**Background**
Solar installers join module cables into strings on site. They need a single-pole solar cable connector pair, a plug and a socket, that locks and keeps water out. It is sold as a kit without cable and fitted with ordinary hand tools. The pair then hangs on its cables, outdoors, for about 25 years.

**Goals**
- Carry 30 A at 1000 V DC on cable of 4 or 6 mm². It must also accept 2.5 mm² at a lower current.
- Resistance through the mated pair: at most 0.5 milliohm.
- Mate by hand with at most 50 N.
- Stay locked, and hold either cable, under a pull of 80 N. It parts only by a deliberate act, without tools.
- IP67 when mated, from -40 to 105 °C.
- No live metal within reach of the standard test finger when unmated.
- At least 14 mm creepage from live metal to any touchable surface when mated.

**Constraints**
- 2,000,000 pairs a year.
- Mated length at most 100 mm, as supplied or tightened; at most 22 mm across; at most 25 g a pair.
- Cables to EN 50618, with jackets of 5 to 7 mm.
- Installers carry hand crimping tools for open-barrel terminals.
- The faces follow the usual PV pattern, so that existing gauges fit:
  - Female: barrel 8.0 mm across, at most 22.5 mm long, with a step of 9.2 mm over its first 4.5 mm.
  - Male: sleeve 12 mm, mouth 9.7 mm by 5 mm deep, then a bore of 8.1 mm to 23 mm deep, with a pin of 4.0 mm.
- Tested to IEC 62852. Plastics must be flame-retardant (V-0).

# The design

## What the brief loads

Four loads size the parts. A pull of 80 N tries to part the halves or draw out a cable. A current of 30 A heats every narrow section: at 0.5 milliohm the pair gives off 30² × 0.0005 = 0.45 W. The installer also tightens the cable entry, for which I allow 3 N·m, and tugs each contact to check that it has latched, for which I allow 40 N.

The given faces fix the middle. A 4.0 mm pin, a spring, a contact tube and a plastic wall must all fit within the 8.0 mm barrel.

## Locking without a loose ring

A threaded ring over the 12 mm sleeve would fit: with 2.5 mm of thread and wall a side it is 17 mm across. But it is an extra piece, and it can be left half tight with nothing to show it. I choose two latch arms moulded on the socket housing. They run through passages beside the plug's bore and spring into side notches.

Each arm is 11.6 mm long, 5.5 wide and 1.1 thick, or 1.4 at the root. Its hook must bend inward 0.75 mm to pass. Bearing 7.0 mm from the root, that strains the arm by at most 3 × 1.1 × 0.75 / (2 × 7.0²) = 2.5%, briefly. Polycarbonate is usually allowed about 4% once and 2.4% when repeated, so repeated mating has to be tested. Once locked, the arm is free of load.

A square hook would roll inward under a pull, because the force acts outside the arm's middle. Hook and catch therefore lean 20 degrees into each other, which aims the force back through the arm. At 40 N a hook, the worst place is the arm just behind the hook: 34 MPa of bending and 7 MPa of tension. The mated halves keep 0.3 mm of end play, so the raked hook can swing clear when pressed.

## Carrying 30 A through a 4 mm pin

The simplest socket is a tube slit into spring fingers. In soft copper the fingers would relax at 105 °C. In beryllium copper, 18 mm of tube with 5.3 mm² of section takes about 0.25 milliohm, half the allowance. So the jobs are split: a copper tube carries the current and a thin beryllium copper band presses on the pin.

The tube is 5.2 mm outside, of 0.35 mm strip. The band has eleven leaves, 0.9 by 0.12 mm, bowed to a waist of 3.7 mm. The pin spreads the waist by 0.3 mm. Current leaves each leaf both ways, through 11 × 0.9 × 0.12 × 2 = 2.4 mm². The pin is hollow, with a bore of 2.8 mm and 6.4 mm² of copper.

Both contacts end in an open crimp barrel to suit the installers' tools. The contacts and the band are silver-plated.

## Contacts that click in on site

The cable is crimped first, so each contact enters its housing from the rear. Four barbs on the contact pass three fingers of a stainless spring sleeve, the retainer, which close behind them. At any angle one finger catches well, and a second at least by its corner. A lip in the nose stops the socket contact going forward, and a cone stops the pin.

The retainer holds itself by three steep tangs that bite about 0.15 mm into the bore. A 40 N tug puts 40 / (3 × 1.5 × 0.15) = 59 MPa on the plastic there. That is near what it bears, and it limits the retainer.

## One cable entry for 5 to 7 mm

A plain rubber barrel squeezed endways would have to shorten by about a quarter to close from 7.2 to 5 mm, and it would twist with the nut. Instead, a cap nut with a 35 degree cone bends eight claws inward round a silicone seal. Teeth key the claw ring to the housing, so the rubber does not turn.

Over the last 2.2 mm of travel the claws' tips close 2.2 × tan 35° = 1.5 mm. A rib of 5.2 mm inside the seal reaches the thin jacket; a 7 mm one nearly fills the 7.2 mm bore, so there the rib must bulge endways and into the claws' slots. The claw ring also squeezes the seal's 2.5 mm foot into a 2 mm seat, 20%, whatever the cable.

The nut runs on M15 × 1.5 and stops on a collar, though on a thick jacket the rubber may stop it sooner. At 3 N·m the thread pulls with about 3 / (0.2 × 0.015) = 1000 N, or 12 MPa in the housing's 83 mm² at the collar. The notch of the thread and creep under this lasting pull are not in that sum, and have to be worked out.

## Keeping water out between the halves

A bought silicone O-ring, 7 × 1.5 mm, sits on a 7.4 mm root at the base of the nose. Stretched, its cord is about 1.46 mm thick, and the mouth leaves 1.17 mm: a squeeze of 20%. The mouth opens at 10.4 mm, so the ring is led in.

## Making two million pairs

**Housings and nuts** are injection-moulded in black flame-retardant polycarbonate. The housing moulds part through the middle of the latch plane, so hooks, notches, thread and side pockets all release sideways. Cores from both ends form the drafted bores. The plug's sealing mouth is formed by one slide and has no parting line. The nut's core unscrews. Both housings are then to be marked by laser with the usual sign against parting under load: a moulded one would need an even face, and the socket housing's waist is only 2.5 mm long.

**Claw rings** are moulded in flame-retardant PA6, with slots open toward the tips. **Seals** are pressed in silicone in a mould parted at the end faces, clear of the sealing bands.

**Socket contact, band and retainer** are stamped and wrapped from strip. The **pin contact** is trimmed from copper strip, drawn to a U and closed on a mandrel. Its bore is straight so that the mandrel can leave, which makes the collar thicker than the pin.

## Order of assembly

1. Push the band into the socket contact, then stake three dimples and a bead to trap it.
2. Roll the O-ring into its groove.
3. Press a retainer into each housing from the rear.
4. Seat the seals, claw rings and nuts, with the nuts loose. Pack the contacts separately.
5. On site: crimp, click in, tighten, mate.

## Check against the brief

- **Length:** met; 90 mm with nuts home, 94.4 mm as supplied.
- **Width and mass:** met; 18.8 mm and about 22 g.
- **PV faces:** met; the nose is 8.0 mm across and 22 mm long, with two flats 7.5 mm across and a step of 9.2 mm over 4.5 mm. The sleeve is 12 mm, the mouth 9.7 mm by 5 mm, the bore 8.1 mm and 23 mm deep, and the pin 4.0 mm.
- **Resistance, and 30 A at 1000 V:** to be tested; estimated at 0.43 milliohm. The neck behind the crimp, about 2 mm², is the narrowest copper.
- **Mating force:** to be tested. The arms need about 10 N and the band 2 N; the O-ring's friction is unknown.
- **Lock at 80 N:** to be tested; 41 MPa at the worst section.
- **Cable at 80 N:** missed, and the weakest point. The gland is meant to carry it, but rubber gives before it holds, so the retainer takes a share. As 40 N already brings it near its limit, its tangs must be enlarged until it holds 80 N alone. Their width and bite have to be worked out, for at least twice the bitten area; the tighter press could crack the housing, and the one finger that catches well could buckle, so both need a trial.
- **Jackets of 5 to 7 mm:** they pass the 8.5 mm nut hole; sealing is to be tested. The claws spring back only in part, so a used gland may not suit a thicker cable.
- **Crimp range, 2.5 to 6 mm²:** to be tested.
- **Ordinary hand tools:** to be tested. The nut has flutes 0.5 mm deep and no spanner flats; if 3 N·m can't be reached on them, it needs flats.
- **IP67, temperature range and IEC 62852:** to be tested. The parting line crosses the O-ring's groove, so flash there must be held down.
- **Creepage:** met along the nose, with 22 mm; not yet shown at the cable end, with 15.8 mm from crimp to nut end with the contact drawn back. A nut of 18 mm would leave only 13.8 mm there, so each is 20 mm long. Bare strands behind the crimp shorten the path. That leaves 1.8 mm for them, to be checked on cables crimped by hand; if they take more, the nuts must be longer.
- **Touch safety:** to be tested. The pin lies 11 mm inside the mouth, and the socket contact behind a 4.4 mm hole.
- **Release by hand:** to be tested. Both hooks lie open to the fingers, but must be pressed 0.6 mm below the catch's edge. Nothing quenches an arc, so the current must be off first. Both housings are to carry the usual sign against parting under load, and the string needs a DC switch to open beforehand.
- **25 years outdoors:** to be tested, above all the polycarbonate in sun and damp heat, and whether the laser-marked sign stays legible.
- **Flame rating:** not settled by naming V-0 grades, as the rating holds only down to a stated thickness. The claws thin to 0.55 mm, and the plug housing to about 0.8 mm between its mouth and the latch passages, or 0.5 mm at the very edge; grades rated that thin must be picked, or the walls thickened.
- **Two million pairs a year:** to be tested on the first tools; every piece is moulded, stamped or bought.

Contacts do not come out again. A damaged half is cut off and replaced, but only with the DC switch open and the neighbouring pairs parted, as modules stay live in daylight.

## Open points

The model that follows does not yet show the stronger hold on the contacts, nor the laser-marked sign. Both hold up its release.

design.py (build123d, millimetres) builds the pieces and their assembly, and ends with product, the parts list, where each made piece names the folder of its shop programs. Its other words: bodies: what moves as one, the first standing still; joins: how the copies of a body hold; joints: a tree, each at 0 in the pose drawn; after: joints that move first; loose: taken away before the rest moves; flexible: thin and springy; stops: copies that meet at the end of a range; followers: pushed along until they touch; order: each copy with the way it comes from, and how far; show: about six seconds of the product at work; stands: false if it is held, hung or bolted down; set: formed after fitting; comes_out: pulls right out; beside: lies by the product; tube: a soft hose that may be pinched shut; bends: pressed aside as the other moves; limbs: a latch, tab or flap that bends as part of its piece; yearly: how many are made in a year; spec: the ratings, loads, sizes and flows of such a product; turn: leaves its place by turning; tools: tool points with their payload; tolerances: datums, sizes and fits that matter, by piece.

FILE: design.py
"""Single-pole photovoltaic plug and socket, 1000 V, 30 A, IP67, as sold: two housings and two loose crimp contacts."""
from math import copysign, cos, radians, tan

from build123d import *


DRAFT, BORE_DRAFT, GUIDE_DRAFT, PLAY, LEAD_IN = 1, 0.5, 0.25, 0.1, 0.4

# Both housings: x runs forward from the back of the collar, and the flats face z
BODY_D, BODY_FLATS, COLLAR_L = 18.8, 11, 1.7
WAIST_D, WAIST_FROM, WAIST_RAMP, SLEEVE_D = 13.8, 6.5, 2.2, 12
POCKET_Y, POCKET_RIM, POCKET_R, POCKET_WEB = 7.2, 0.45, 0.4, 2
PAD_D, PAD_H, PAD_Y, PADS_AT = 1.5, 0.15, 6, (7.6, 14.5, 20.3)  # ejector pads in the pockets
THREAD_D, PITCH, THREAD_DEPTH, OPEN_TURNS = 15, 1.5, 0.8, 2  # M15 x 1.5
THREAD_L = 8  # as on cable glands: four to five turns bear
SEAT_D, SEAT_L = 11.4, 2  # seat of the cable seal
CRIMP_ROOM_D, RETAINER_BORE_D, BARB_ROOM_D, CONTACT_BORE_D = 8.6, 7.6, 6.2, 5.4
RETAINER_FROM, RETAINER_TO, BARB_ROOM_TO = 1.1, 6.4, 8.6
OVERTRAVEL = 0.4  # how far a contact can go on past its click

SOCKET_L, SOCKET_WAIST_TO, SOCKET_POCKET_TO = 12.5, 9, 10
NOSE_D, NOSE_L, NOSE_BEVEL, STEP_D, STEP_L, STEP_RAMP = 8, 22, 0.3, 9.2, 4.5, 0.5
NOSE_FLATS = 7.5
RING_BORE, RING_CORD, RING_AT = 7, 1.5, 2.7
GROOVE_D, GROOVE_W, GROOVE_DRAFT = 7.4, 1.9, 3  # the ring is stretched 6%, and squeezed 20% in the mouth
ARM_L, ARM_W, ARM_T, ARM_Y, ARM_KNEE, ARM_SPLAY, ARM_ROOT = 11.6, 5.5, 1.1, 6.3, 3, 8, 0.3
HOOK_AT, HOOK_Y, HOOK_LAND, HOOK_TIP, HOOK_MARK_D = 7.3, 8.85, 0.9, 0.6, 1.2
HOOK_RAKE = 20  # hook and catch lean into each other, so that a pull draws the hook outward
LIP_HOLE_D = 4.4

# Plug housing: standard PV male face
PLUG_L, PLUG_WAIST_TO, PLUG_POCKET_TO = 37.5, 10.7, 9.6
NOTCH_AT, NOTCH_L, NOTCH_Y, NOTCH_BEVEL, CATCH_Y, CATCH_BEVEL = 7, 5.5, 5.3, 2.7, 8.7, 22
LONG_POCKET_FROM, LONG_POCKET_TO, LONG_POCKET_Y, BORE_WALL_D = 11.8, 23.2, 3.8, 10.4
MOUTH_D, MOUTH_L, BORE_D, BORE_L, PIN_HOLE_D = 9.7, 5, 8.1, 23, 4.2
MOUTH_LEAD_D = 10.4  # wider than the fitted O-ring
PASSAGE_FROM, PASSAGE_TO, PASSAGE_W = 5.75, 8.1, 6

# Cap nut: x runs from its mouth to its closed end
NUT_L, NUT_END_D, NUT_END_R, NUT_GAP = 20, 17.6, 4, 2.2  # long for creepage from the crimp, and round so that the end is not too thick
FLUTES, FLUTE_FROM, FLUTE_R, FLUTE_DEPTH = 12, 3.3, 1.7, 0.5
NUT_THREAD_L, CLAW_ROOM_D, CONE_ANGLE, CABLE_HOLE_D = 9.7, 13.3, 35, 8.5

# Gland for cables of 5 to 7 mm: two thirds of a turn of the nut seals on 7 mm, and the whole way to the collar on 5 mm
SEAL_BORE, SEAL_D, SEAL_GROOVE_D = 7.2, 11.2, 9.6
SEAL_L = 7.8
SEAL_GRIP_D, SEAL_GRIP_L = 5.2, 3
SEAL_FOOT_L = 2.5  # the claw ring squeezes the foot 20% against the seat's floor
CLAW_BASE, CLAW_L, CLAW_T, CLAW_TIP, CLAWS, CLAW_SLOT = 1.2, 8.5, 0.7, 0.55, 8, 1
TOOTH_L, TOOTH_ARC, TOOTH_GAP_ARC = 0.8, 16, 20  # teeth that key the claw ring to its housing

# Both contacts: x runs forward from the crimp end, and the seam faces z
STRIP_T, TUBE_D, TUBE_FROM, SEAM = 0.35, 5.2, 8.2, 0.06
CRIMP_L, CRIMP_R, CRIMP_DROP = 5, 1.8, 0.4  # open barrel for 2.5 to 6 mm2
WING_H, WING_FLARE, WING_BEVEL, WING_CORNER = 3.2, 14, 0.6, 0.7
RIBS, RIB_PITCH, RIB_W, RIB_H, RIB_TO = 4, 1, 0.45, 0.12, 1.6
NECK_DROP, NECK_R, RAMP_TO = 0.4, 1.4, 7
BARBS, BARB_AT, BARB_L, BARB_H, BARB_ARC, BARB_SLOT = 4, 10.5, 2, 0.35, 26, 0.1
SOCKET_CONTACT_L, BEAD_AT, BEAD_L, BEAD_H, BEAD_FLANK = 37, 34.8, 1.1, 0.15, 0.1
DIMPLES, DIMPLE_AT, DIMPLE_L, DIMPLE_H, DIMPLE_RAMP, DIMPLE_ARC = 3, 25.2, 1.4, 0.25, 0.3, 34
LOCK_TABS, LOCK_L, LOCK_H = ((16.3, 1), (29.3, -1)), 5, 0.6  # where each tab starts, and the side it points to
PIN_CONTACT_L, PIN_D, PIN_L, PIN_CONE_L, PIN_NOSE_L, PIN_TIP_D = 30.5, 4, 13.5, 1.8, 1, 2.9
PIN_BARB_FROM, PIN_BARB_TO = 1.3, 2.4
PIN_BORE_D = 2.8  # straight, so that the mandrel draws out: the collar is thicker than the pin

# Spring band
BAND_T, BAND_HOOP, BAND_BEND_R, BAND_GAP, BAND_WAIST_D, BAND_WAIST_AT = 0.12, 1.2, 0.25, 0.3, 3.7, 5
LEAVES, LEAF_W, LEAF_ROOT, BAND_GRIP = 11, 0.9, 1.4, 0.04

# Retainer: a split six-sided sleeve, drawn free; its bore shuts the gap, and the fingers then press on the contact
RETAINER_T, RETAINER_BEND_R, RETAINER_GAP, RETAINER_GRIP = 0.15, 1, 0.7, 0.3
TONGUE_SLOT, TONGUE_BEND_R = 0.25, 0.6
FINGER_AT, FINGER_W, FINGER_ANGLE = 0.9, 1.8, 11
TANG_AT, TANG_W, TANG_L, TANG_ANGLE = 3.4, 1.5, 1, 45  # short and steep, so that a pull drives them into the bore

HALVES_APART, SOCKET_ROLL, PLUG_ROLL, NUT_PHASES = 29.8, 8, -13, (7, 22)
CONTACT_ROLL, CONTACT_Y, SOCKET_CONTACT_X, PIN_CONTACT_X = 50, -28.9, -17.4, 32.2

BODY_R, TUBE_R = BODY_D / 2, TUBE_D / 2
CONTACT_SEAT = RETAINER_TO + PLAY - BARB_AT  # where a contact's crimp end lies in its housing
LIP_AT = CONTACT_SEAT + SOCKET_CONTACT_L + OVERTRAVEL
CLAW_RAMP = CLAW_L - (CLAW_T - CLAW_TIP) / tan(radians(CONE_ANGLE))
CLAW_R = SEAL_D / 2 + CLAW_T + CLAW_RAMP * tan(radians(DRAFT))
BAND_R, BAND_AT = TUBE_R - STRIP_T, DIMPLE_AT + DIMPLE_L / 2 + DIMPLE_RAMP
BAND_L = BEAD_AT - BAND_AT
BAND_HOOP_R = (BAND_R + BAND_GRIP / 2 - BAND_T - BAND_BEND_R) * cos(radians(180 / LEAVES)) + BAND_BEND_R
LEAF_TIP_R = (BAND_R**2 - LEAF_W**2 / 4) ** 0.5
RETAINER_L = RETAINER_TO - RETAINER_FROM
RETAINER_SIDE = (RETAINER_BORE_D + RETAINER_GRIP) / 2 - RETAINER_BEND_R - RETAINER_T
RETAINER_R = RETAINER_SIDE * cos(radians(30)) + RETAINER_BEND_R
FINGER, TANG = (FINGER_AT, RETAINER_L - FINGER_AT, FINGER_W, FINGER_ANGLE), (TANG_AT, -TANG_L, TANG_W, TANG_ANGLE)


def rise(run, angle):
    return run * tan(radians(angle))


def drafted(start, end, diameter, draft=BORE_DRAFT):
    """The outline of a length of bore that narrows to its diameter at the end."""
    return (start, diameter / 2 + rise(abs(end - start), draft)), (end, diameter / 2)


def wall(skin, thickness):
    """The outline of a sheet wall under an (x, radius) skin."""
    return *skin, *[(x, r - thickness) for x, r in reversed(skin)]


def turned(*outline, arc=360):
    """The solid of an (x, radius) outline about the x axis; a sector is centred on +z."""
    with BuildPart() as solid:
        with BuildSketch(Plane.XZ):
            Polygon(*outline, align=None)
        revolve(axis=Axis.X, revolution_arc=arc)
    return solid.part.rotate(Axis.X, -arc / 2)


def around(count, start=0):
    return [Rot(start + k * 360 / count, 0, 0) for k in range(count)]


def thread_groove():
    """One turn of the thread's groove."""
    crest, root = THREAD_D / 2 + PLAY, THREAD_D / 2 - THREAD_DEPTH
    half = PITCH / 8 + rise(crest - root, 30)
    with BuildPart() as groove:
        with BuildLine() as turn:
            Helix(PITCH, PITCH, crest)
        with BuildSketch(Plane.XZ):
            Polygon((root, -PITCH / 8), (crest, -half), (crest, half), (root, PITCH / 8), align=None)
        sweep(path=turn.line, is_frenet=True)
    return groove.part.rotate(Axis.Y, -90)


def housing_body(length, waist_to, pocket_to):
    """What both housings share: thread, collar, cone, waist, flats and four pockets."""
    groove = thread_groove()
    with BuildPart() as body:
        with BuildSketch(Plane.YZ):
            Circle(THREAD_D / 2)
        extrude(amount=-THREAD_L)
        chamfer(body.edges().sort_by(Axis.X)[0], LEAD_IN)
        # The turns that lie open between collar and nut; the rest of the thread is moulded too, but drawn plain
        for k in range(-1, OPEN_TURNS):
            add(Pos(-k * PITCH, 0, 0) * groove, mode=Mode.SUBTRACT)
        with BuildSketch(Plane.YZ.offset(COLLAR_L)):
            Circle(BODY_R)
            Rectangle(2 * BODY_D, BODY_FLATS, mode=Mode.INTERSECT)
        extrude(amount=length - COLLAR_L)
        add(turned((-rise(BODY_R, DRAFT), 0), (0, BODY_R), (COLLAR_L, BODY_R), (WAIST_FROM, WAIST_D / 2), (waist_to, WAIST_D / 2),
                   (waist_to + WAIST_RAMP, SLEEVE_D / 2), (length, SLEEVE_D / 2), (length, 0)))
        inner = (WAIST_D**2 - BODY_FLATS**2) ** 0.5 / 2 + POCKET_RIM
        with BuildSketch(Plane.XY.offset(BODY_FLATS / 2)) as outline:
            Polygon((pocket_to, inner), (pocket_to, POCKET_Y), (COLLAR_L + 3 * POCKET_RIM, POCKET_Y),
                    (WAIST_FROM + POCKET_RIM / 2, inner), align=None)
            fillet(outline.vertices(), POCKET_R)
            mirror(about=Plane.XZ)
        pockets = extrude(amount=(BODY_FLATS - POCKET_WEB) / 2, dir=(0, 0, -1), taper=DRAFT, mode=Mode.SUBTRACT)
        mirror(pockets, Plane.XY, mode=Mode.SUBTRACT)
    return body.part


def ejector_pads(*places):
    with BuildPart() as pads:
        with Locations(*[(x, y) for x in places for y in (PAD_Y, -PAD_Y)]):
            Cylinder(PAD_D / 2, POCKET_WEB + 2 * PAD_H)
    return pads.part


def rear_bore(contact_to, *beyond):
    """Notches for the claw ring, seal seat, room for the crimp, retainer seat, room for the barbs, and the contact's bore."""
    outline = (*drafted(-THREAD_L, SEAT_L - THREAD_L, SEAT_D), *drafted(SEAT_L - THREAD_L, RETAINER_FROM, CRIMP_ROOM_D),
               *drafted(RETAINER_FROM + LEAD_IN, RETAINER_TO, RETAINER_BORE_D), *drafted(RETAINER_TO, BARB_ROOM_TO, BARB_ROOM_D),
               *drafted(BARB_ROOM_TO + LEAD_IN, contact_to, CONTACT_BORE_D, GUIDE_DRAFT), *beyond)
    floor, top = TOOTH_L + PLAY - THREAD_L, THREAD_D / 2 + PLAY
    with BuildPart() as bore:
        add(turned((-THREAD_L, 0), *outline, (outline[-1][0], 0)))
        with Locations(around(CLAWS)):
            add(turned((-THREAD_L, 1), (-THREAD_L, top), (floor, top), (floor, 1), arc=TOOTH_GAP_ARC))
    return bore.part


def socket_bore():
    """Ends at the lip that stops the socket contact."""
    return rear_bore(LIP_AT)


def socket_entry():
    """The hole in the lip, with a lead-in for the pin."""
    tip = SOCKET_L + NOSE_L
    return turned((tip, 0), (tip, LIP_HOLE_D / 2 + LEAD_IN), *drafted(tip - LEAD_IN, LIP_AT, LIP_HOLE_D), (LIP_AT, 0))


def make_socket_housing():
    tip, step, back = SOCKET_L + NOSE_L, SOCKET_L + STEP_L, SOCKET_L - rise(BODY_R, BORE_DRAFT)
    near, far = (SOCKET_L + RING_AT + way * GROOVE_W / 2 for way in (-1, 1))
    flank = rise((STEP_D - GROOVE_D) / 2, GROOVE_DRAFT)
    with BuildPart() as nose:
        add(turned((step, 0), (step, NOSE_D / 2), (tip - NOSE_BEVEL, NOSE_D / 2), (tip, NOSE_D / 2 - NOSE_BEVEL), (tip, 0)))
        Box(3 * tip, NOSE_FLATS, BODY_D, mode=Mode.INTERSECT)
        # Step with the O-ring's groove
        add(turned((back, 0), (back, STEP_D / 2), (near - flank, STEP_D / 2), (near, GROOVE_D / 2), (far, GROOVE_D / 2),
                   (far + flank, STEP_D / 2), (step, STEP_D / 2), (step + STEP_RAMP, NOSE_FLATS / 2 - PLAY), (step + STEP_RAMP, 0)))
    with BuildPart() as housing:
        add(housing_body(SOCKET_L, SOCKET_WAIST_TO, SOCKET_POCKET_TO))
        add(ejector_pads(PADS_AT[0]))
        # Draft on the shoulder
        with BuildSketch(Plane.XZ):
            Polygon((SOCKET_L, 0), (back, -BODY_R), (step, 0), (back, BODY_R), align=None)
        extrude(amount=BODY_D, both=True, mode=Mode.SUBTRACT)
        add(nose.part)
        # Latch arms
        tip_y, hook_y = (ARM_Y + rise(x - ARM_KNEE, ARM_SPLAY) for x in (ARM_L, HOOK_AT))
        hook_back = [(HOOK_AT + rise(PASSAGE_TO - y, HOOK_RAKE), y) for y in (HOOK_Y, hook_y + ARM_T)]
        with BuildSketch(Pos(SOCKET_L, 0)):
            Polygon((-PLAY, ARM_Y), (ARM_KNEE, ARM_Y), (ARM_L, tip_y), (ARM_L, tip_y + HOOK_TIP),
                    (HOOK_AT + HOOK_LAND, HOOK_Y), *hook_back,
                    (ARM_KNEE, ARM_Y + ARM_T), (-PLAY, ARM_Y + ARM_T + ARM_ROOT), align=None)
        arm = extrude(amount=ARM_W / 2, both=True, taper=DRAFT)
        mirror(arm, Plane.XZ)
        # Ejector marks on the hooks
        with Locations(*[(SOCKET_L + HOOK_AT + HOOK_LAND, 0, z) for z in (ARM_W / 2, -ARM_W / 2)]):
            with GridLocations(0, HOOK_Y + hook_y, 1, 2):
                Cylinder(HOOK_MARK_D / 2, 2 * PAD_H, mode=Mode.SUBTRACT)
        add([socket_bore(), socket_entry()], mode=Mode.SUBTRACT)
    return housing.part


def plug_bore():
    """Ends in the cone that stops the pin contact's collar."""
    pin_root = CONTACT_SEAT + PIN_CONTACT_L - PIN_L
    return rear_bore(pin_root - PIN_CONE_L + PLAY, *drafted(pin_root + PLAY, PLUG_L - BORE_L, PIN_HOLE_D))


def plug_entry():
    """Mouth with a lead-in for the O-ring, bore, and the two latch passages."""
    floor, mouth = PLUG_L - BORE_L, PLUG_L - MOUTH_L
    with BuildPart() as entry:
        add(turned((PLUG_L, 0), (PLUG_L, MOUTH_LEAD_D / 2), *drafted(PLUG_L - 2 * LEAD_IN, mouth, MOUTH_D),
                   *drafted(mouth - LEAD_IN, floor, BORE_D), (floor, 0)))
        with BuildSketch(Plane.YZ.offset(PLUG_L - NOTCH_AT - PLAY)):
            with GridLocations(PASSAGE_TO + PASSAGE_FROM, 0, 2, 1):
                RectangleRounded(PASSAGE_TO - PASSAGE_FROM, PASSAGE_W, POCKET_R / 2)
        extrude(amount=NOTCH_AT + PLAY, taper=-BORE_DRAFT)
        # Lead-ins for the hooks
        with BuildSketch():
            Polygon((PLUG_L, PASSAGE_TO - PLAY), (PLUG_L, PASSAGE_TO + LEAD_IN), (PLUG_L - 2 * LEAD_IN, PASSAGE_TO - PLAY), align=None)
            mirror(about=Plane.XZ)
        extrude(amount=PASSAGE_W / 2 - PLAY, both=True)
    return entry.part


def make_plug_housing():
    front, rear = PLUG_L - NOTCH_AT, PLUG_L - NOTCH_AT - NOTCH_L
    with BuildPart() as pockets:
        with BuildSketch(Pos((LONG_POCKET_FROM + LONG_POCKET_TO) / 2, 0, BODY_FLATS / 2)):
            with GridLocations(0, POCKET_Y + LONG_POCKET_Y, 1, 2):
                RectangleRounded(LONG_POCKET_TO - LONG_POCKET_FROM, POCKET_Y - LONG_POCKET_Y, POCKET_R)
        extrude(amount=(BODY_FLATS - POCKET_WEB) / 2, dir=(0, 0, -1), taper=DRAFT)
        Cylinder(BORE_WALL_D / 2, 2 * PLUG_L, rotation=(0, 90, 0), mode=Mode.SUBTRACT)
        mirror(about=Plane.XY)
    with BuildPart() as housing:
        add(housing_body(PLUG_L, PLUG_WAIST_TO, PLUG_POCKET_TO))
        add(pockets.part, mode=Mode.SUBTRACT)
        add(ejector_pads(*PADS_AT))
        # Notches that the hooks spring into
        with BuildSketch():
            Polygon((rear, NOTCH_Y), (front, NOTCH_Y), (front, PASSAGE_TO), (front + rise(CATCH_Y - PASSAGE_TO, HOOK_RAKE), CATCH_Y),
                    (PLUG_L, CATCH_Y + rise(NOTCH_AT, CATCH_BEVEL)), (rear - 2 * NOTCH_BEVEL, BODY_R + NOTCH_BEVEL),
                    (rear, BODY_R - NOTCH_BEVEL), align=None)
            fillet(vertices().group_by(Axis.Y)[0], POCKET_R)
        notch = extrude(amount=SLEEVE_D / 2, both=True, taper=-DRAFT, mode=Mode.SUBTRACT)
        mirror(notch, Plane.XZ, mode=Mode.SUBTRACT)
        add([plug_bore(), plug_entry()], mode=Mode.SUBTRACT)
    return housing.part


def nut_bore():
    """Thread, room for the claws, the cone that meets their ramps, and the cable hole."""
    ramp = THREAD_L - NUT_GAP + CLAW_RAMP
    cone_from, cone_to = (ramp + rise((SEAL_D - d) / 2 + CLAW_T, 90 - CONE_ANGLE) for d in (CLAW_ROOM_D, CABLE_HOLE_D))
    return turned((0, 0), (0, THREAD_D / 2 + LEAD_IN), (LEAD_IN, THREAD_D / 2), (NUT_THREAD_L, THREAD_D / 2),
                  *drafted(NUT_THREAD_L + LEAD_IN, cone_from, CLAW_ROOM_D), *drafted(cone_to, NUT_L, CABLE_HOLE_D), (NUT_L, 0))


def make_cap_nut():
    with BuildPart() as flute:
        for x in (FLUTE_FROM, NUT_L):
            skin = BODY_R - (BODY_D - NUT_END_D) / 2 * x / NUT_L
            with BuildSketch(Plane.YZ.offset(x)):
                with Locations((0, skin - FLUTE_DEPTH + FLUTE_R)):
                    Circle(FLUTE_R)
        loft()
    with BuildPart() as nut:
        add(turned((0, 0), (0, BODY_R), (NUT_L, NUT_END_D / 2), (NUT_L, 0)))
        fillet(nut.faces().sort_by(Axis.X)[-1].edges(), NUT_END_R)
        with Locations(around(FLUTES, 180 / FLUTES)):
            add(flute.part, mode=Mode.SUBTRACT)
        add(nut_bore(), mode=Mode.SUBTRACT)
    return nut.part


def make_claw_ring():
    bore, flare = SEAL_D / 2, CLAW_SLOT / 2 + rise(CLAW_L - CLAW_BASE, DRAFT)
    with BuildPart() as ring:
        add(turned(*drafted(CLAW_L, CLAW_BASE, SEAL_D), *drafted(CLAW_BASE, 0, SEAL_GROOVE_D), (0, CLAW_R),
                   (CLAW_RAMP, bore + CLAW_T), (CLAW_L, bore + CLAW_TIP)))
        with BuildSketch(*around(CLAWS, 180 / CLAWS)):
            Polygon((CLAW_BASE, -CLAW_SLOT / 2), (CLAW_L, -flare), (CLAW_L, flare), (CLAW_BASE, CLAW_SLOT / 2), align=None)
        extrude(amount=BODY_R, mode=Mode.SUBTRACT)
        with Locations(around(CLAWS)):
            add(turned((0, bore), (0, CLAW_R), (-TOOTH_L, CLAW_R - PLAY), (-TOOTH_L, bore + PLAY), arc=TOOTH_ARC))
    return ring.part


def make_cable_seal():
    """Foot, groove for the claw ring's base, and sleeve with a rib inside; the cable enters over the rib's flank."""
    bore, grip, groove, skin = SEAL_BORE / 2, SEAL_GRIP_D / 2, SEAL_GROOVE_D / 2, SEAL_D / 2
    flank = bore - grip
    rib = SEAL_L - flank - SEAL_GRIP_L
    with BuildPart() as seal:
        add(turned((-SEAL_FOOT_L, bore), (-SEAL_FOOT_L, skin), (0, skin), (0, groove), (CLAW_BASE, groove), (CLAW_BASE, skin),
                   (SEAL_L, skin), (SEAL_L, bore), (SEAL_L - flank, grip), (rib, grip), (rib - flank, bore)))
    return seal.part


def make_o_ring():
    with BuildPart() as ring:
        Torus((RING_BORE + RING_CORD) / 2, RING_CORD / 2)
    return ring.part


def trough(radius, knee=WING_H, drop=0, flare=DRAFT):
    """The room within a round root and two wings, which flare up to the knee."""
    with BuildSketch() as section:
        with BuildLine():
            root = CenterArc((0, -drop), radius, 180 + flare, 180 - 2 * flare)
            y = (root @ 1).X + rise(knee - (root @ 1).Y, flare)
            Polyline(root @ 1, (y, knee), (y, TUBE_D), (-y, TUBE_D), (-y, knee), root @ 0)
        make_face()
    return section.sketch


def crimp_form(inside=False):
    """What the outer or inner face of the crimp encloses; the wings' tips are bevelled outside, so that they curl in the tool."""
    inset, knee = (STRIP_T, WING_H) if inside else (0, WING_H - WING_BEVEL)
    with BuildPart() as form:
        with BuildSketch(Plane.YZ):
            add(trough(CRIMP_R - inset, knee, CRIMP_DROP, WING_FLARE))
        extrude(amount=CRIMP_L, dir=(1, 0, 0))
        # Step up to the tube
        loft([form.faces().sort_by(Axis.X)[-1], Plane.YZ.offset(RAMP_TO) * trough(TUBE_R - inset, knee)], ruled=True)
        # Grooves inside bite the strands, and stand out as ribs
        with BuildPart(mode=Mode.PRIVATE) as rib:
            for x, height in ((-RIB_W, -RIB_H), (0, RIB_H), (RIB_W, -RIB_H)):
                with BuildSketch(Plane.YZ.offset(CRIMP_L / 2 + x)):
                    add(trough(CRIMP_R - inset + height, RIB_TO, CRIMP_DROP, WING_FLARE))
            loft(ruled=True)
        with GridLocations(RIB_PITCH, 0, RIBS, 1):
            add(rib.part)
    return form.part


def contact_side(wing=WING_H):
    """The outline of wings, neck and tube from the side."""
    with BuildPart() as side:
        with BuildSketch(Plane.XZ) as outline:
            Polygon((0, -TUBE_D), (SOCKET_CONTACT_L, -TUBE_D), (SOCKET_CONTACT_L, TUBE_D), (TUBE_FROM, TUBE_D),
                    (TUBE_FROM, -NECK_DROP), (CRIMP_L, -NECK_DROP), (CRIMP_L, wing), (0, wing), align=None)
            fillet(outline.vertices().group_by(Axis.Y)[2], WING_CORNER)
            fillet(outline.vertices().group_by(Axis.Y)[1], NECK_R)
        extrude(amount=TUBE_D, both=True)
    return side.part


def locked_seam():
    """The socket contact's seam, round the two tabs that lock it."""
    with BuildPart() as seam:
        with BuildSketch():
            Rectangle(SOCKET_CONTACT_L, SEAM, align=(Align.MIN, Align.CENTER))
            for x, side in LOCK_TABS:
                with Locations(Pos(x + LOCK_L / 2, -side * SEAM / 2) * Rot(0, 0, 90 - 90 * side)):
                    Rectangle(LOCK_L + 2 * SEAM, LOCK_H + SEAM, align=(Align.CENTER, Align.MIN))
                    Rectangle(LOCK_L, LOCK_H, align=(Align.CENTER, Align.MIN), mode=Mode.SUBTRACT)
        extrude(amount=TUBE_D)
    return seam.part


def lanced_tube(*skin):
    """The socket contact's tube, which goes on along the given (x, radius) skin, with barbs lanced out of its wall."""
    slot, root = BARB_AT - BARB_SLOT, BARB_AT + BARB_L
    with BuildPart() as tube:
        add(turned(*wall([(RAMP_TO, TUBE_R), *skin], STRIP_T)))
        with Locations(around(BARBS, 180 / BARBS)):
            add(turned((slot, 1), (root, 1), (root, TUBE_D), (slot, TUBE_D), arc=BARB_ARC), mode=Mode.SUBTRACT)
            add(turned(*wall([(BARB_AT, TUBE_R + BARB_H), (root, TUBE_R)], STRIP_T), arc=BARB_ARC))
        add(locked_seam(), mode=Mode.SUBTRACT)
    return tube.part


def make_socket_contact():
    start, end = DIMPLE_AT - DIMPLE_L / 2, DIMPLE_AT + DIMPLE_L / 2
    with BuildPart() as contact:
        add(crimp_form() - crimp_form(inside=True))
        # The spring band lies between the dimples and the bead, which are staked once it is in
        add(lanced_tube((BEAD_AT, TUBE_R), (BEAD_AT + BEAD_FLANK, TUBE_R - BEAD_H), (BEAD_AT + BEAD_L, TUBE_R), (SOCKET_CONTACT_L, TUBE_R)))
        with Locations(around(DIMPLES, 180 / DIMPLES)):
            for r, mode in ((BAND_R, Mode.ADD), (TUBE_R, Mode.SUBTRACT)):
                add(turned((start - DIMPLE_RAMP, r), (start, r - DIMPLE_H), (end, r - DIMPLE_H), (end + DIMPLE_RAMP, r),
                           (DIMPLE_AT, r + PLAY), arc=DIMPLE_ARC), mode=mode)
        add(contact_side(), mode=Mode.INTERSECT)
    return contact.part


def pin_form():
    """The outside of barbs, collar, cone, pin and round nose."""
    root = PIN_CONTACT_L - PIN_L
    with BuildPart() as form:
        # Four barbs, coined out of the collar, their sides square to the die
        add(turned((BARB_AT, 0), (BARB_AT, TUBE_R + BARB_H), (BARB_AT + BARB_L, TUBE_R), (BARB_AT + BARB_L, 0)))
        with GridLocations(0, PIN_BARB_FROM + PIN_BARB_TO, 1, 2):
            Box(2 * root, PIN_BARB_TO - PIN_BARB_FROM, 2 * TUBE_D, mode=Mode.INTERSECT)
        with BuildSketch(Plane.XZ):
            with BuildLine():
                nose = TangentArc((PIN_CONTACT_L - PIN_NOSE_L, PIN_D / 2), (PIN_CONTACT_L, PIN_TIP_D / 2), tangent=(1, 0))
                Polyline(nose @ 1, (PIN_CONTACT_L, 0), (RAMP_TO, 0), (RAMP_TO, TUBE_R), (root - PIN_CONE_L, TUBE_R), (root, PIN_D / 2), nose @ 0)
            make_face()
        revolve(axis=Axis.X)
    return form.part


def make_pin_contact():
    with BuildPart() as contact:
        add(crimp_form() - crimp_form(inside=True))
        add(pin_form())
        add(turned((RAMP_TO, 0), (RAMP_TO, BAND_R), (TUBE_FROM, BAND_R), (TUBE_FROM, PIN_BORE_D / 2),
                   (PIN_CONTACT_L, PIN_BORE_D / 2), (PIN_CONTACT_L, 0)), mode=Mode.SUBTRACT)
        add(contact_side(), mode=Mode.INTERSECT)
        # Seam
        Box(PIN_CONTACT_L, SEAM, TUBE_D, align=(Align.MIN, Align.CENTER, Align.MIN), mode=Mode.SUBTRACT)
    return contact.part


def split_hoop(sides, inside, bend_radius, thickness, gap):
    """The section of a strip wrapped to a polygon, inside measured to its flats, open at the top corner."""
    with BuildSketch() as hoop:
        for grow, mode in ((thickness, Mode.ADD), (0, Mode.SUBTRACT)):
            with BuildSketch(mode=mode) as skin:
                RegularPolygon(inside + grow, sides, major_radius=False, rotation=90)
                fillet(skin.vertices(), bend_radius + grow)
        Rectangle(gap, 2 * inside, align=(Align.CENTER, Align.MIN), mode=Mode.SUBTRACT)
    return hoop.sketch


def make_spring_band():
    """A hoop with leaves that bow in to a waist; their tips bear on the tube."""
    hoop, waist = BAND_HOOP_R + BAND_T, BAND_WAIST_D / 2 + BAND_T
    with BuildPart() as band:
        with BuildSketch(Plane.YZ):
            add(split_hoop(LEAVES, BAND_HOOP_R, BAND_BEND_R, BAND_T, BAND_GAP))
        extrude(amount=BAND_HOOP)
        with BuildSketch(*[Plane(turn * Plane.XZ.location) for turn in around(LEAVES, 180 / LEAVES)]):
            Polygon(*wall([(BAND_HOOP, hoop), (LEAF_ROOT, hoop), (BAND_WAIST_AT, waist), (BAND_L, LEAF_TIP_R)], BAND_T), align=None)
        extrude(amount=LEAF_W / 2, both=True)
    return band.part


def tongue(root, length, angle):
    """The section of a tongue bent out of a side of the retainer: inward if it points forward, outward if its length is negative."""
    with BuildSketch() as section:
        with BuildLine():
            bend = JernArc((root, RETAINER_R + RETAINER_T / 2), (length, 0), TONGUE_BEND_R + RETAINER_T / 2, -angle)
            PolarLine(bend @ 1, abs(length) - bend.length, direction=bend % 1)
        trace(line_width=RETAINER_T)
    return section.sketch


def make_retainer():
    with BuildPart() as retainer:
        with BuildSketch(Plane.YZ):
            add(split_hoop(6, RETAINER_R, RETAINER_BEND_R, RETAINER_T, RETAINER_GAP))
        extrude(amount=RETAINER_L)
        # Fingers and tangs on alternate sides
        for start, (root, length, width, angle) in ((30, FINGER), (90, TANG)):
            sides = [Plane(turn * Plane.XZ.location) for turn in around(3, start)]
            end, skin = root + length + copysign(TONGUE_SLOT, length), RETAINER_R + 2 * RETAINER_T
            with BuildSketch(*sides):
                Polygon(*wall([(root, skin), (end, skin)], 3 * RETAINER_T), align=None)
            extrude(amount=width / 2 + TONGUE_SLOT, both=True, mode=Mode.SUBTRACT)
            with BuildSketch(*sides):
                add(tongue(root, length, angle))
            extrude(amount=width / 2, both=True)
    return retainer.part


CONTACT_Z = TUBE_R + BARB_H
PLUG_X = HALVES_APART + PLUG_L
SOCKET = Pos(-SOCKET_L, 0, BODY_R) * Rot(SOCKET_ROLL, 0, 0)
PLUG = Pos(PLUG_X, 0, BODY_R) * Rot(PLUG_ROLL, 0, 180)
HALVES, GLAND = (SOCKET, PLUG), Pos(-THREAD_L, 0, 0) * Rot(0, 0, 180)
SOCKET_CONTACT, PIN_CONTACT = (Pos(x, CONTACT_Y, CONTACT_Z) * Rot(CONTACT_ROLL, 0, 0) for x in (SOCKET_CONTACT_X, PIN_CONTACT_X))

if __name__ == "__main__":
    nut, claw, seal, retainer = make_cap_nut(), make_claw_ring(), make_cable_seal(), make_retainer()
    assembly = Compound(children=[
        SOCKET * make_socket_housing(),  # Socket housing-1
        PLUG * make_plug_housing(),  # Plug housing-1
        SOCKET * Pos(SOCKET_L + RING_AT, 0, 0) * Rot(0, 90, 0) * make_o_ring(),  # O-ring-1
        *[half * Pos(RETAINER_FROM, 0, 0) * retainer for half in HALVES],  # Retainer
        *[half * GLAND * seal for half in HALVES],  # Cable seal
        *[half * GLAND * claw for half in HALVES],  # Claw ring
        *[half * GLAND * Pos(NUT_GAP - THREAD_L, 0, 0) * Rot(phase, 0, 0) * nut for half, phase in zip(HALVES, NUT_PHASES)],  # Cap nut
        SOCKET_CONTACT * make_socket_contact(),  # Socket contact-1
        SOCKET_CONTACT * Pos(BAND_AT, 0, 0) * make_spring_band(),  # Spring band-1
        PIN_CONTACT * make_pin_contact(),  # Pin contact-1
    ])


def limb(name, copy, place, turn, root, tip, inner, outer, width, pivot, angle):
    """An arm along its piece's x, on +z before it is turned, that bends toward the axis."""
    box = (turn * Pos(root, -width / 2, inner) * Box(tip - root, width, outer - inner, align=Align.MIN)).bounding_box()
    hinge = place * turn * Pos(root, 0, pivot)
    return {"name": name, "of": copy, "box": [box.min, box.max], "at": hinge.position, "axis": hinge.y_axis.direction, "range": [0, angle]}


def gland_steps(n, way):
    return [{"put": [f"{piece}-{n}"], "from": [way, 0, 0], "travel": 20} for piece in ("Retainer", "Cable seal", "Claw ring", "Cap nut")]


LATCH = dict(root=SOCKET_L + 0.3, tip=SOCKET_L + ARM_L + PLAY, inner=ARM_Y - PLAY, outer=HOOK_Y + PLAY, width=PASSAGE_W, pivot=ARM_Y + ARM_T / 2, angle=8.8)
CLAW = dict(root=CLAW_BASE + 0.3, tip=CLAW_L + PLAY, inner=SEAL_D / 2 - LEAD_IN, outer=CLAW_R + PLAY, width=4.2, pivot=(SEAL_D + CLAW_T) / 2, angle=13)
LIMBS = [*[limb(f"latch {k}", "Socket housing-1", SOCKET, turn, **LATCH) for k, turn in enumerate(around(2, 90), 1)],
         *[limb(f"claw {n}-{k}", f"Claw ring-{n}", half * GLAND, turn, **CLAW)
           for n, half in enumerate(HALVES, 1) for k, turn in enumerate(around(CLAWS), 1)]]
BENT_BY = {"Socket housing-1": "Plug housing-1", "Claw ring-1": "Cap nut-1", "Claw ring-2": "Cap nut-2"}
MALE = {"male": True, "d": THREAD_D, "pitch": PITCH, "from": [0, 0, 0], "to": [-THREAD_L, 0, 0]}
FEMALE = {"male": False, "d": THREAD_D, "pitch": PITCH, "from": [0, 0, 0], "to": [NUT_THREAD_L, 0, 0]}
ALIGN = SOCKET_ROLL - PLUG_ROLL
NUT_OFF, NUT_HOME = -360 * (THREAD_L - NUT_GAP + LEAD_IN) / PITCH, 360 * NUT_GAP / PITCH

TUBE_OUT, TUBE_HOME = -55, CONTACT_SEAT - SOCKET_L - SOCKET_CONTACT_X
PIN_OUT, PIN_HOME = 88, PLUG_X - CONTACT_SEAT - PIN_CONTACT_X
MIDWAY = [PIN_CONTACT_X, CONTACT_Y / 2, (BODY_R + CONTACT_Z) / 2]
HOUSING = {"material": "PC V0", "finish": "black plastic"}

product = {
    "name": "Solar cable connector pair",
    "yearly": 2000000,
    "pieces": {
        "Socket housing": {"folder": "socket_housing", **HOUSING, "threads": [MALE]},
        "Plug housing": {"folder": "plug_housing", **HOUSING, "threads": [MALE]},
        "Cap nut": {"folder": "cap_nut", **HOUSING, "threads": [FEMALE]},
        "Claw ring": {"folder": "claw_ring", "material": "PA6 V0", "finish": "black plastic"},
        "Cable seal": {"folder": "cable_seal", "material": "silicone", "finish": "white rubber"},  # 60 Shore A
        "Retainer": {"folder": "retainer", "material": "stainless spring steel 301", "finish": "stainless steel", "flexible": True},
        "Socket contact": {"folder": "socket_contact", "material": "copper ETP", "finish": "silver", "set": True},
        "Pin contact": {"folder": "pin_contact", "material": "copper ETP", "finish": "silver"},
        "Spring band": {"folder": "spring_band", "material": "beryllium copper", "finish": "silver", "flexible": True},
        "O-ring": {"bought": f"ORING {RING_BORE}x{RING_CORD}", "material": "silicone", "finish": "#c81410 rubber"},
    },
    "bodies": {"socket": ["Socket housing-1"], "plug": ["Plug housing-1", "Retainer-2", "Cable seal-2", "Claw ring-2"],
               "socket nut": ["Cap nut-1"], "plug nut": ["Cap nut-2"], "tube": ["Socket contact-1", "Spring band-1"], "pin": ["Pin contact-1"]},
    "joins": [["Retainer-1", "Socket housing-1", "press"], ["Retainer-2", "Plug housing-1", "press"], ["Socket contact-1", "Spring band-1", "stake"]],
    "joints": [
        {"name": "mate", "type": "turn-slide", "on": "socket", "moves": "plug", "at": [0, 0, BODY_R], "axis": [1, 0, 0],
         "range": {"slide": [-HALVES_APART, 0], "turn": [0, ALIGN]}, "comes_out": True,
         "after": {"pin.turn": 180, "pin.slide": PIN_HOME, "mate.turn": ALIGN}},  # the plug is mated with its pin in it
        {"name": "socket gland", "type": "screw", "on": "socket", "moves": "socket nut", "at": [-SOCKET_L - NUT_GAP, 0, BODY_R],
         "axis": [1, 0, 0], "pitch": PITCH, "range": [NUT_OFF, NUT_HOME], "comes_out": True},
        {"name": "plug gland", "type": "screw", "on": "plug", "moves": "plug nut", "at": [PLUG_X + NUT_GAP, 0, BODY_R],
         "axis": [-1, 0, 0], "pitch": PITCH, "range": [NUT_OFF, NUT_HOME], "comes_out": True},
        {"name": "tube", "type": "turn-slide", "on": "socket", "moves": "tube", "at": MIDWAY, "axis": [1, 0, 0],
         "range": {"slide": [TUBE_OUT, TUBE_HOME], "turn": [-180, 0]}, "after": {"tube.slide": TUBE_OUT}, "loose": True},
        {"name": "pin", "type": "turn-slide", "on": "plug", "moves": "pin", "at": MIDWAY, "axis": [1, 0, 0], "about": [0, CONTACT_Z - BODY_R, -CONTACT_Y],
         "range": {"slide": [0, PIN_OUT], "turn": [0, 180]}, "after": {"pin.slide": PIN_OUT}, "loose": True},
    ],
    "stops": [{"joint": "mate.slide", "at": -HALVES_APART, "between": ["Plug housing-1", "Socket housing-1"]},
              {"joint": "socket gland", "at": NUT_HOME, "between": ["Cap nut-1", "Socket housing-1"]},
              {"joint": "plug gland", "at": NUT_HOME, "between": ["Cap nut-2", "Plug housing-1"]}],
    "limbs": LIMBS,  # latches and claws bend all along, and claws spring back only in part
    "followers": [{"joint": arm["name"], "between": [arm["name"], BENT_BY[arm["of"]]], "toward": -1} for arm in LIMBS],
    "bends": [["Retainer-1", "Socket contact-1"], ["Retainer-2", "Pin contact-1"], ["Spring band-1", "Pin contact-1"]],
    "order": [{"put": ["Socket housing-1"]}, {"put": ["O-ring-1"], "from": [1, 0, 0], "travel": 25}, *gland_steps(1, -1),
              {"group": "plug", "steps": [{"put": ["Plug housing-1"]}, *gland_steps(2, 1)]},
              {"put": ["@plug"], "from": [1, 0, 0], "travel": 20},
              {"group": "tube", "steps": [{"put": ["Socket contact-1"]}, {"put": ["Spring band-1"], "from": [1, 0, 0], "travel": 12}]},
              {"put": ["@tube"], "from": [0, 0, 1], "travel": 20},
              {"put": ["Pin contact-1"], "from": [0, 0, 1], "travel": 20}],
    "show": [{"move": {"tube.slide": TUBE_OUT, "pin.slide": PIN_OUT}, "seconds": 0.8},
             {"move": {"tube.turn": -180, "pin.turn": 180}, "seconds": 0.7},
             {"move": {"tube.slide": TUBE_HOME, "pin.slide": PIN_HOME}, "seconds": 1.2},
             {"move": {"socket gland": NUT_HOME, "plug gland": NUT_HOME}, "seconds": 1.2},
             {"move": {"mate.turn": ALIGN}, "seconds": 0.4},
             {"move": {"mate.slide": -HALVES_APART}, "seconds": 1.8}],
    "stands": False,
    "beside": ["Plug housing-1", "Cap nut-2"],
    "tolerances": {  # nose and bore keep the standard's 0.1 of play at least
        "Socket housing": {"features": [{"at": [SOCKET_L + NOSE_L / 2, 0, 0], "d": NOSE_D, "size": [-0.15, 0]}]},
        "Plug housing": {"features": [{"at": [PLUG_L - NOSE_L, 0, BORE_D / 2], "size": [0, 0.15]}]},
    },
    "spec": {"volts": 1000, "amps": 30, "hz": 0, "ka": 0.4, "bil_kv": 8, "watts_lost": 0.45, "ip": "IP67", "grams": 22,
             "use": "outdoor", "celsius": [-40, 105],
             "loads": [{"joint": "socket gland", "newton_metres": 3}, {"joint": "plug gland", "newton_metres": 3}],
             "mates": [["Socket housing-1", "PV female"], ["Plug housing-1", "PV male"]],
             # Both latches are pressed at once
             "swap": {"pull": [1, 0, 0], "grip": "Plug housing-1", "release": "latch 1", "live": False, "tools": False}},
}
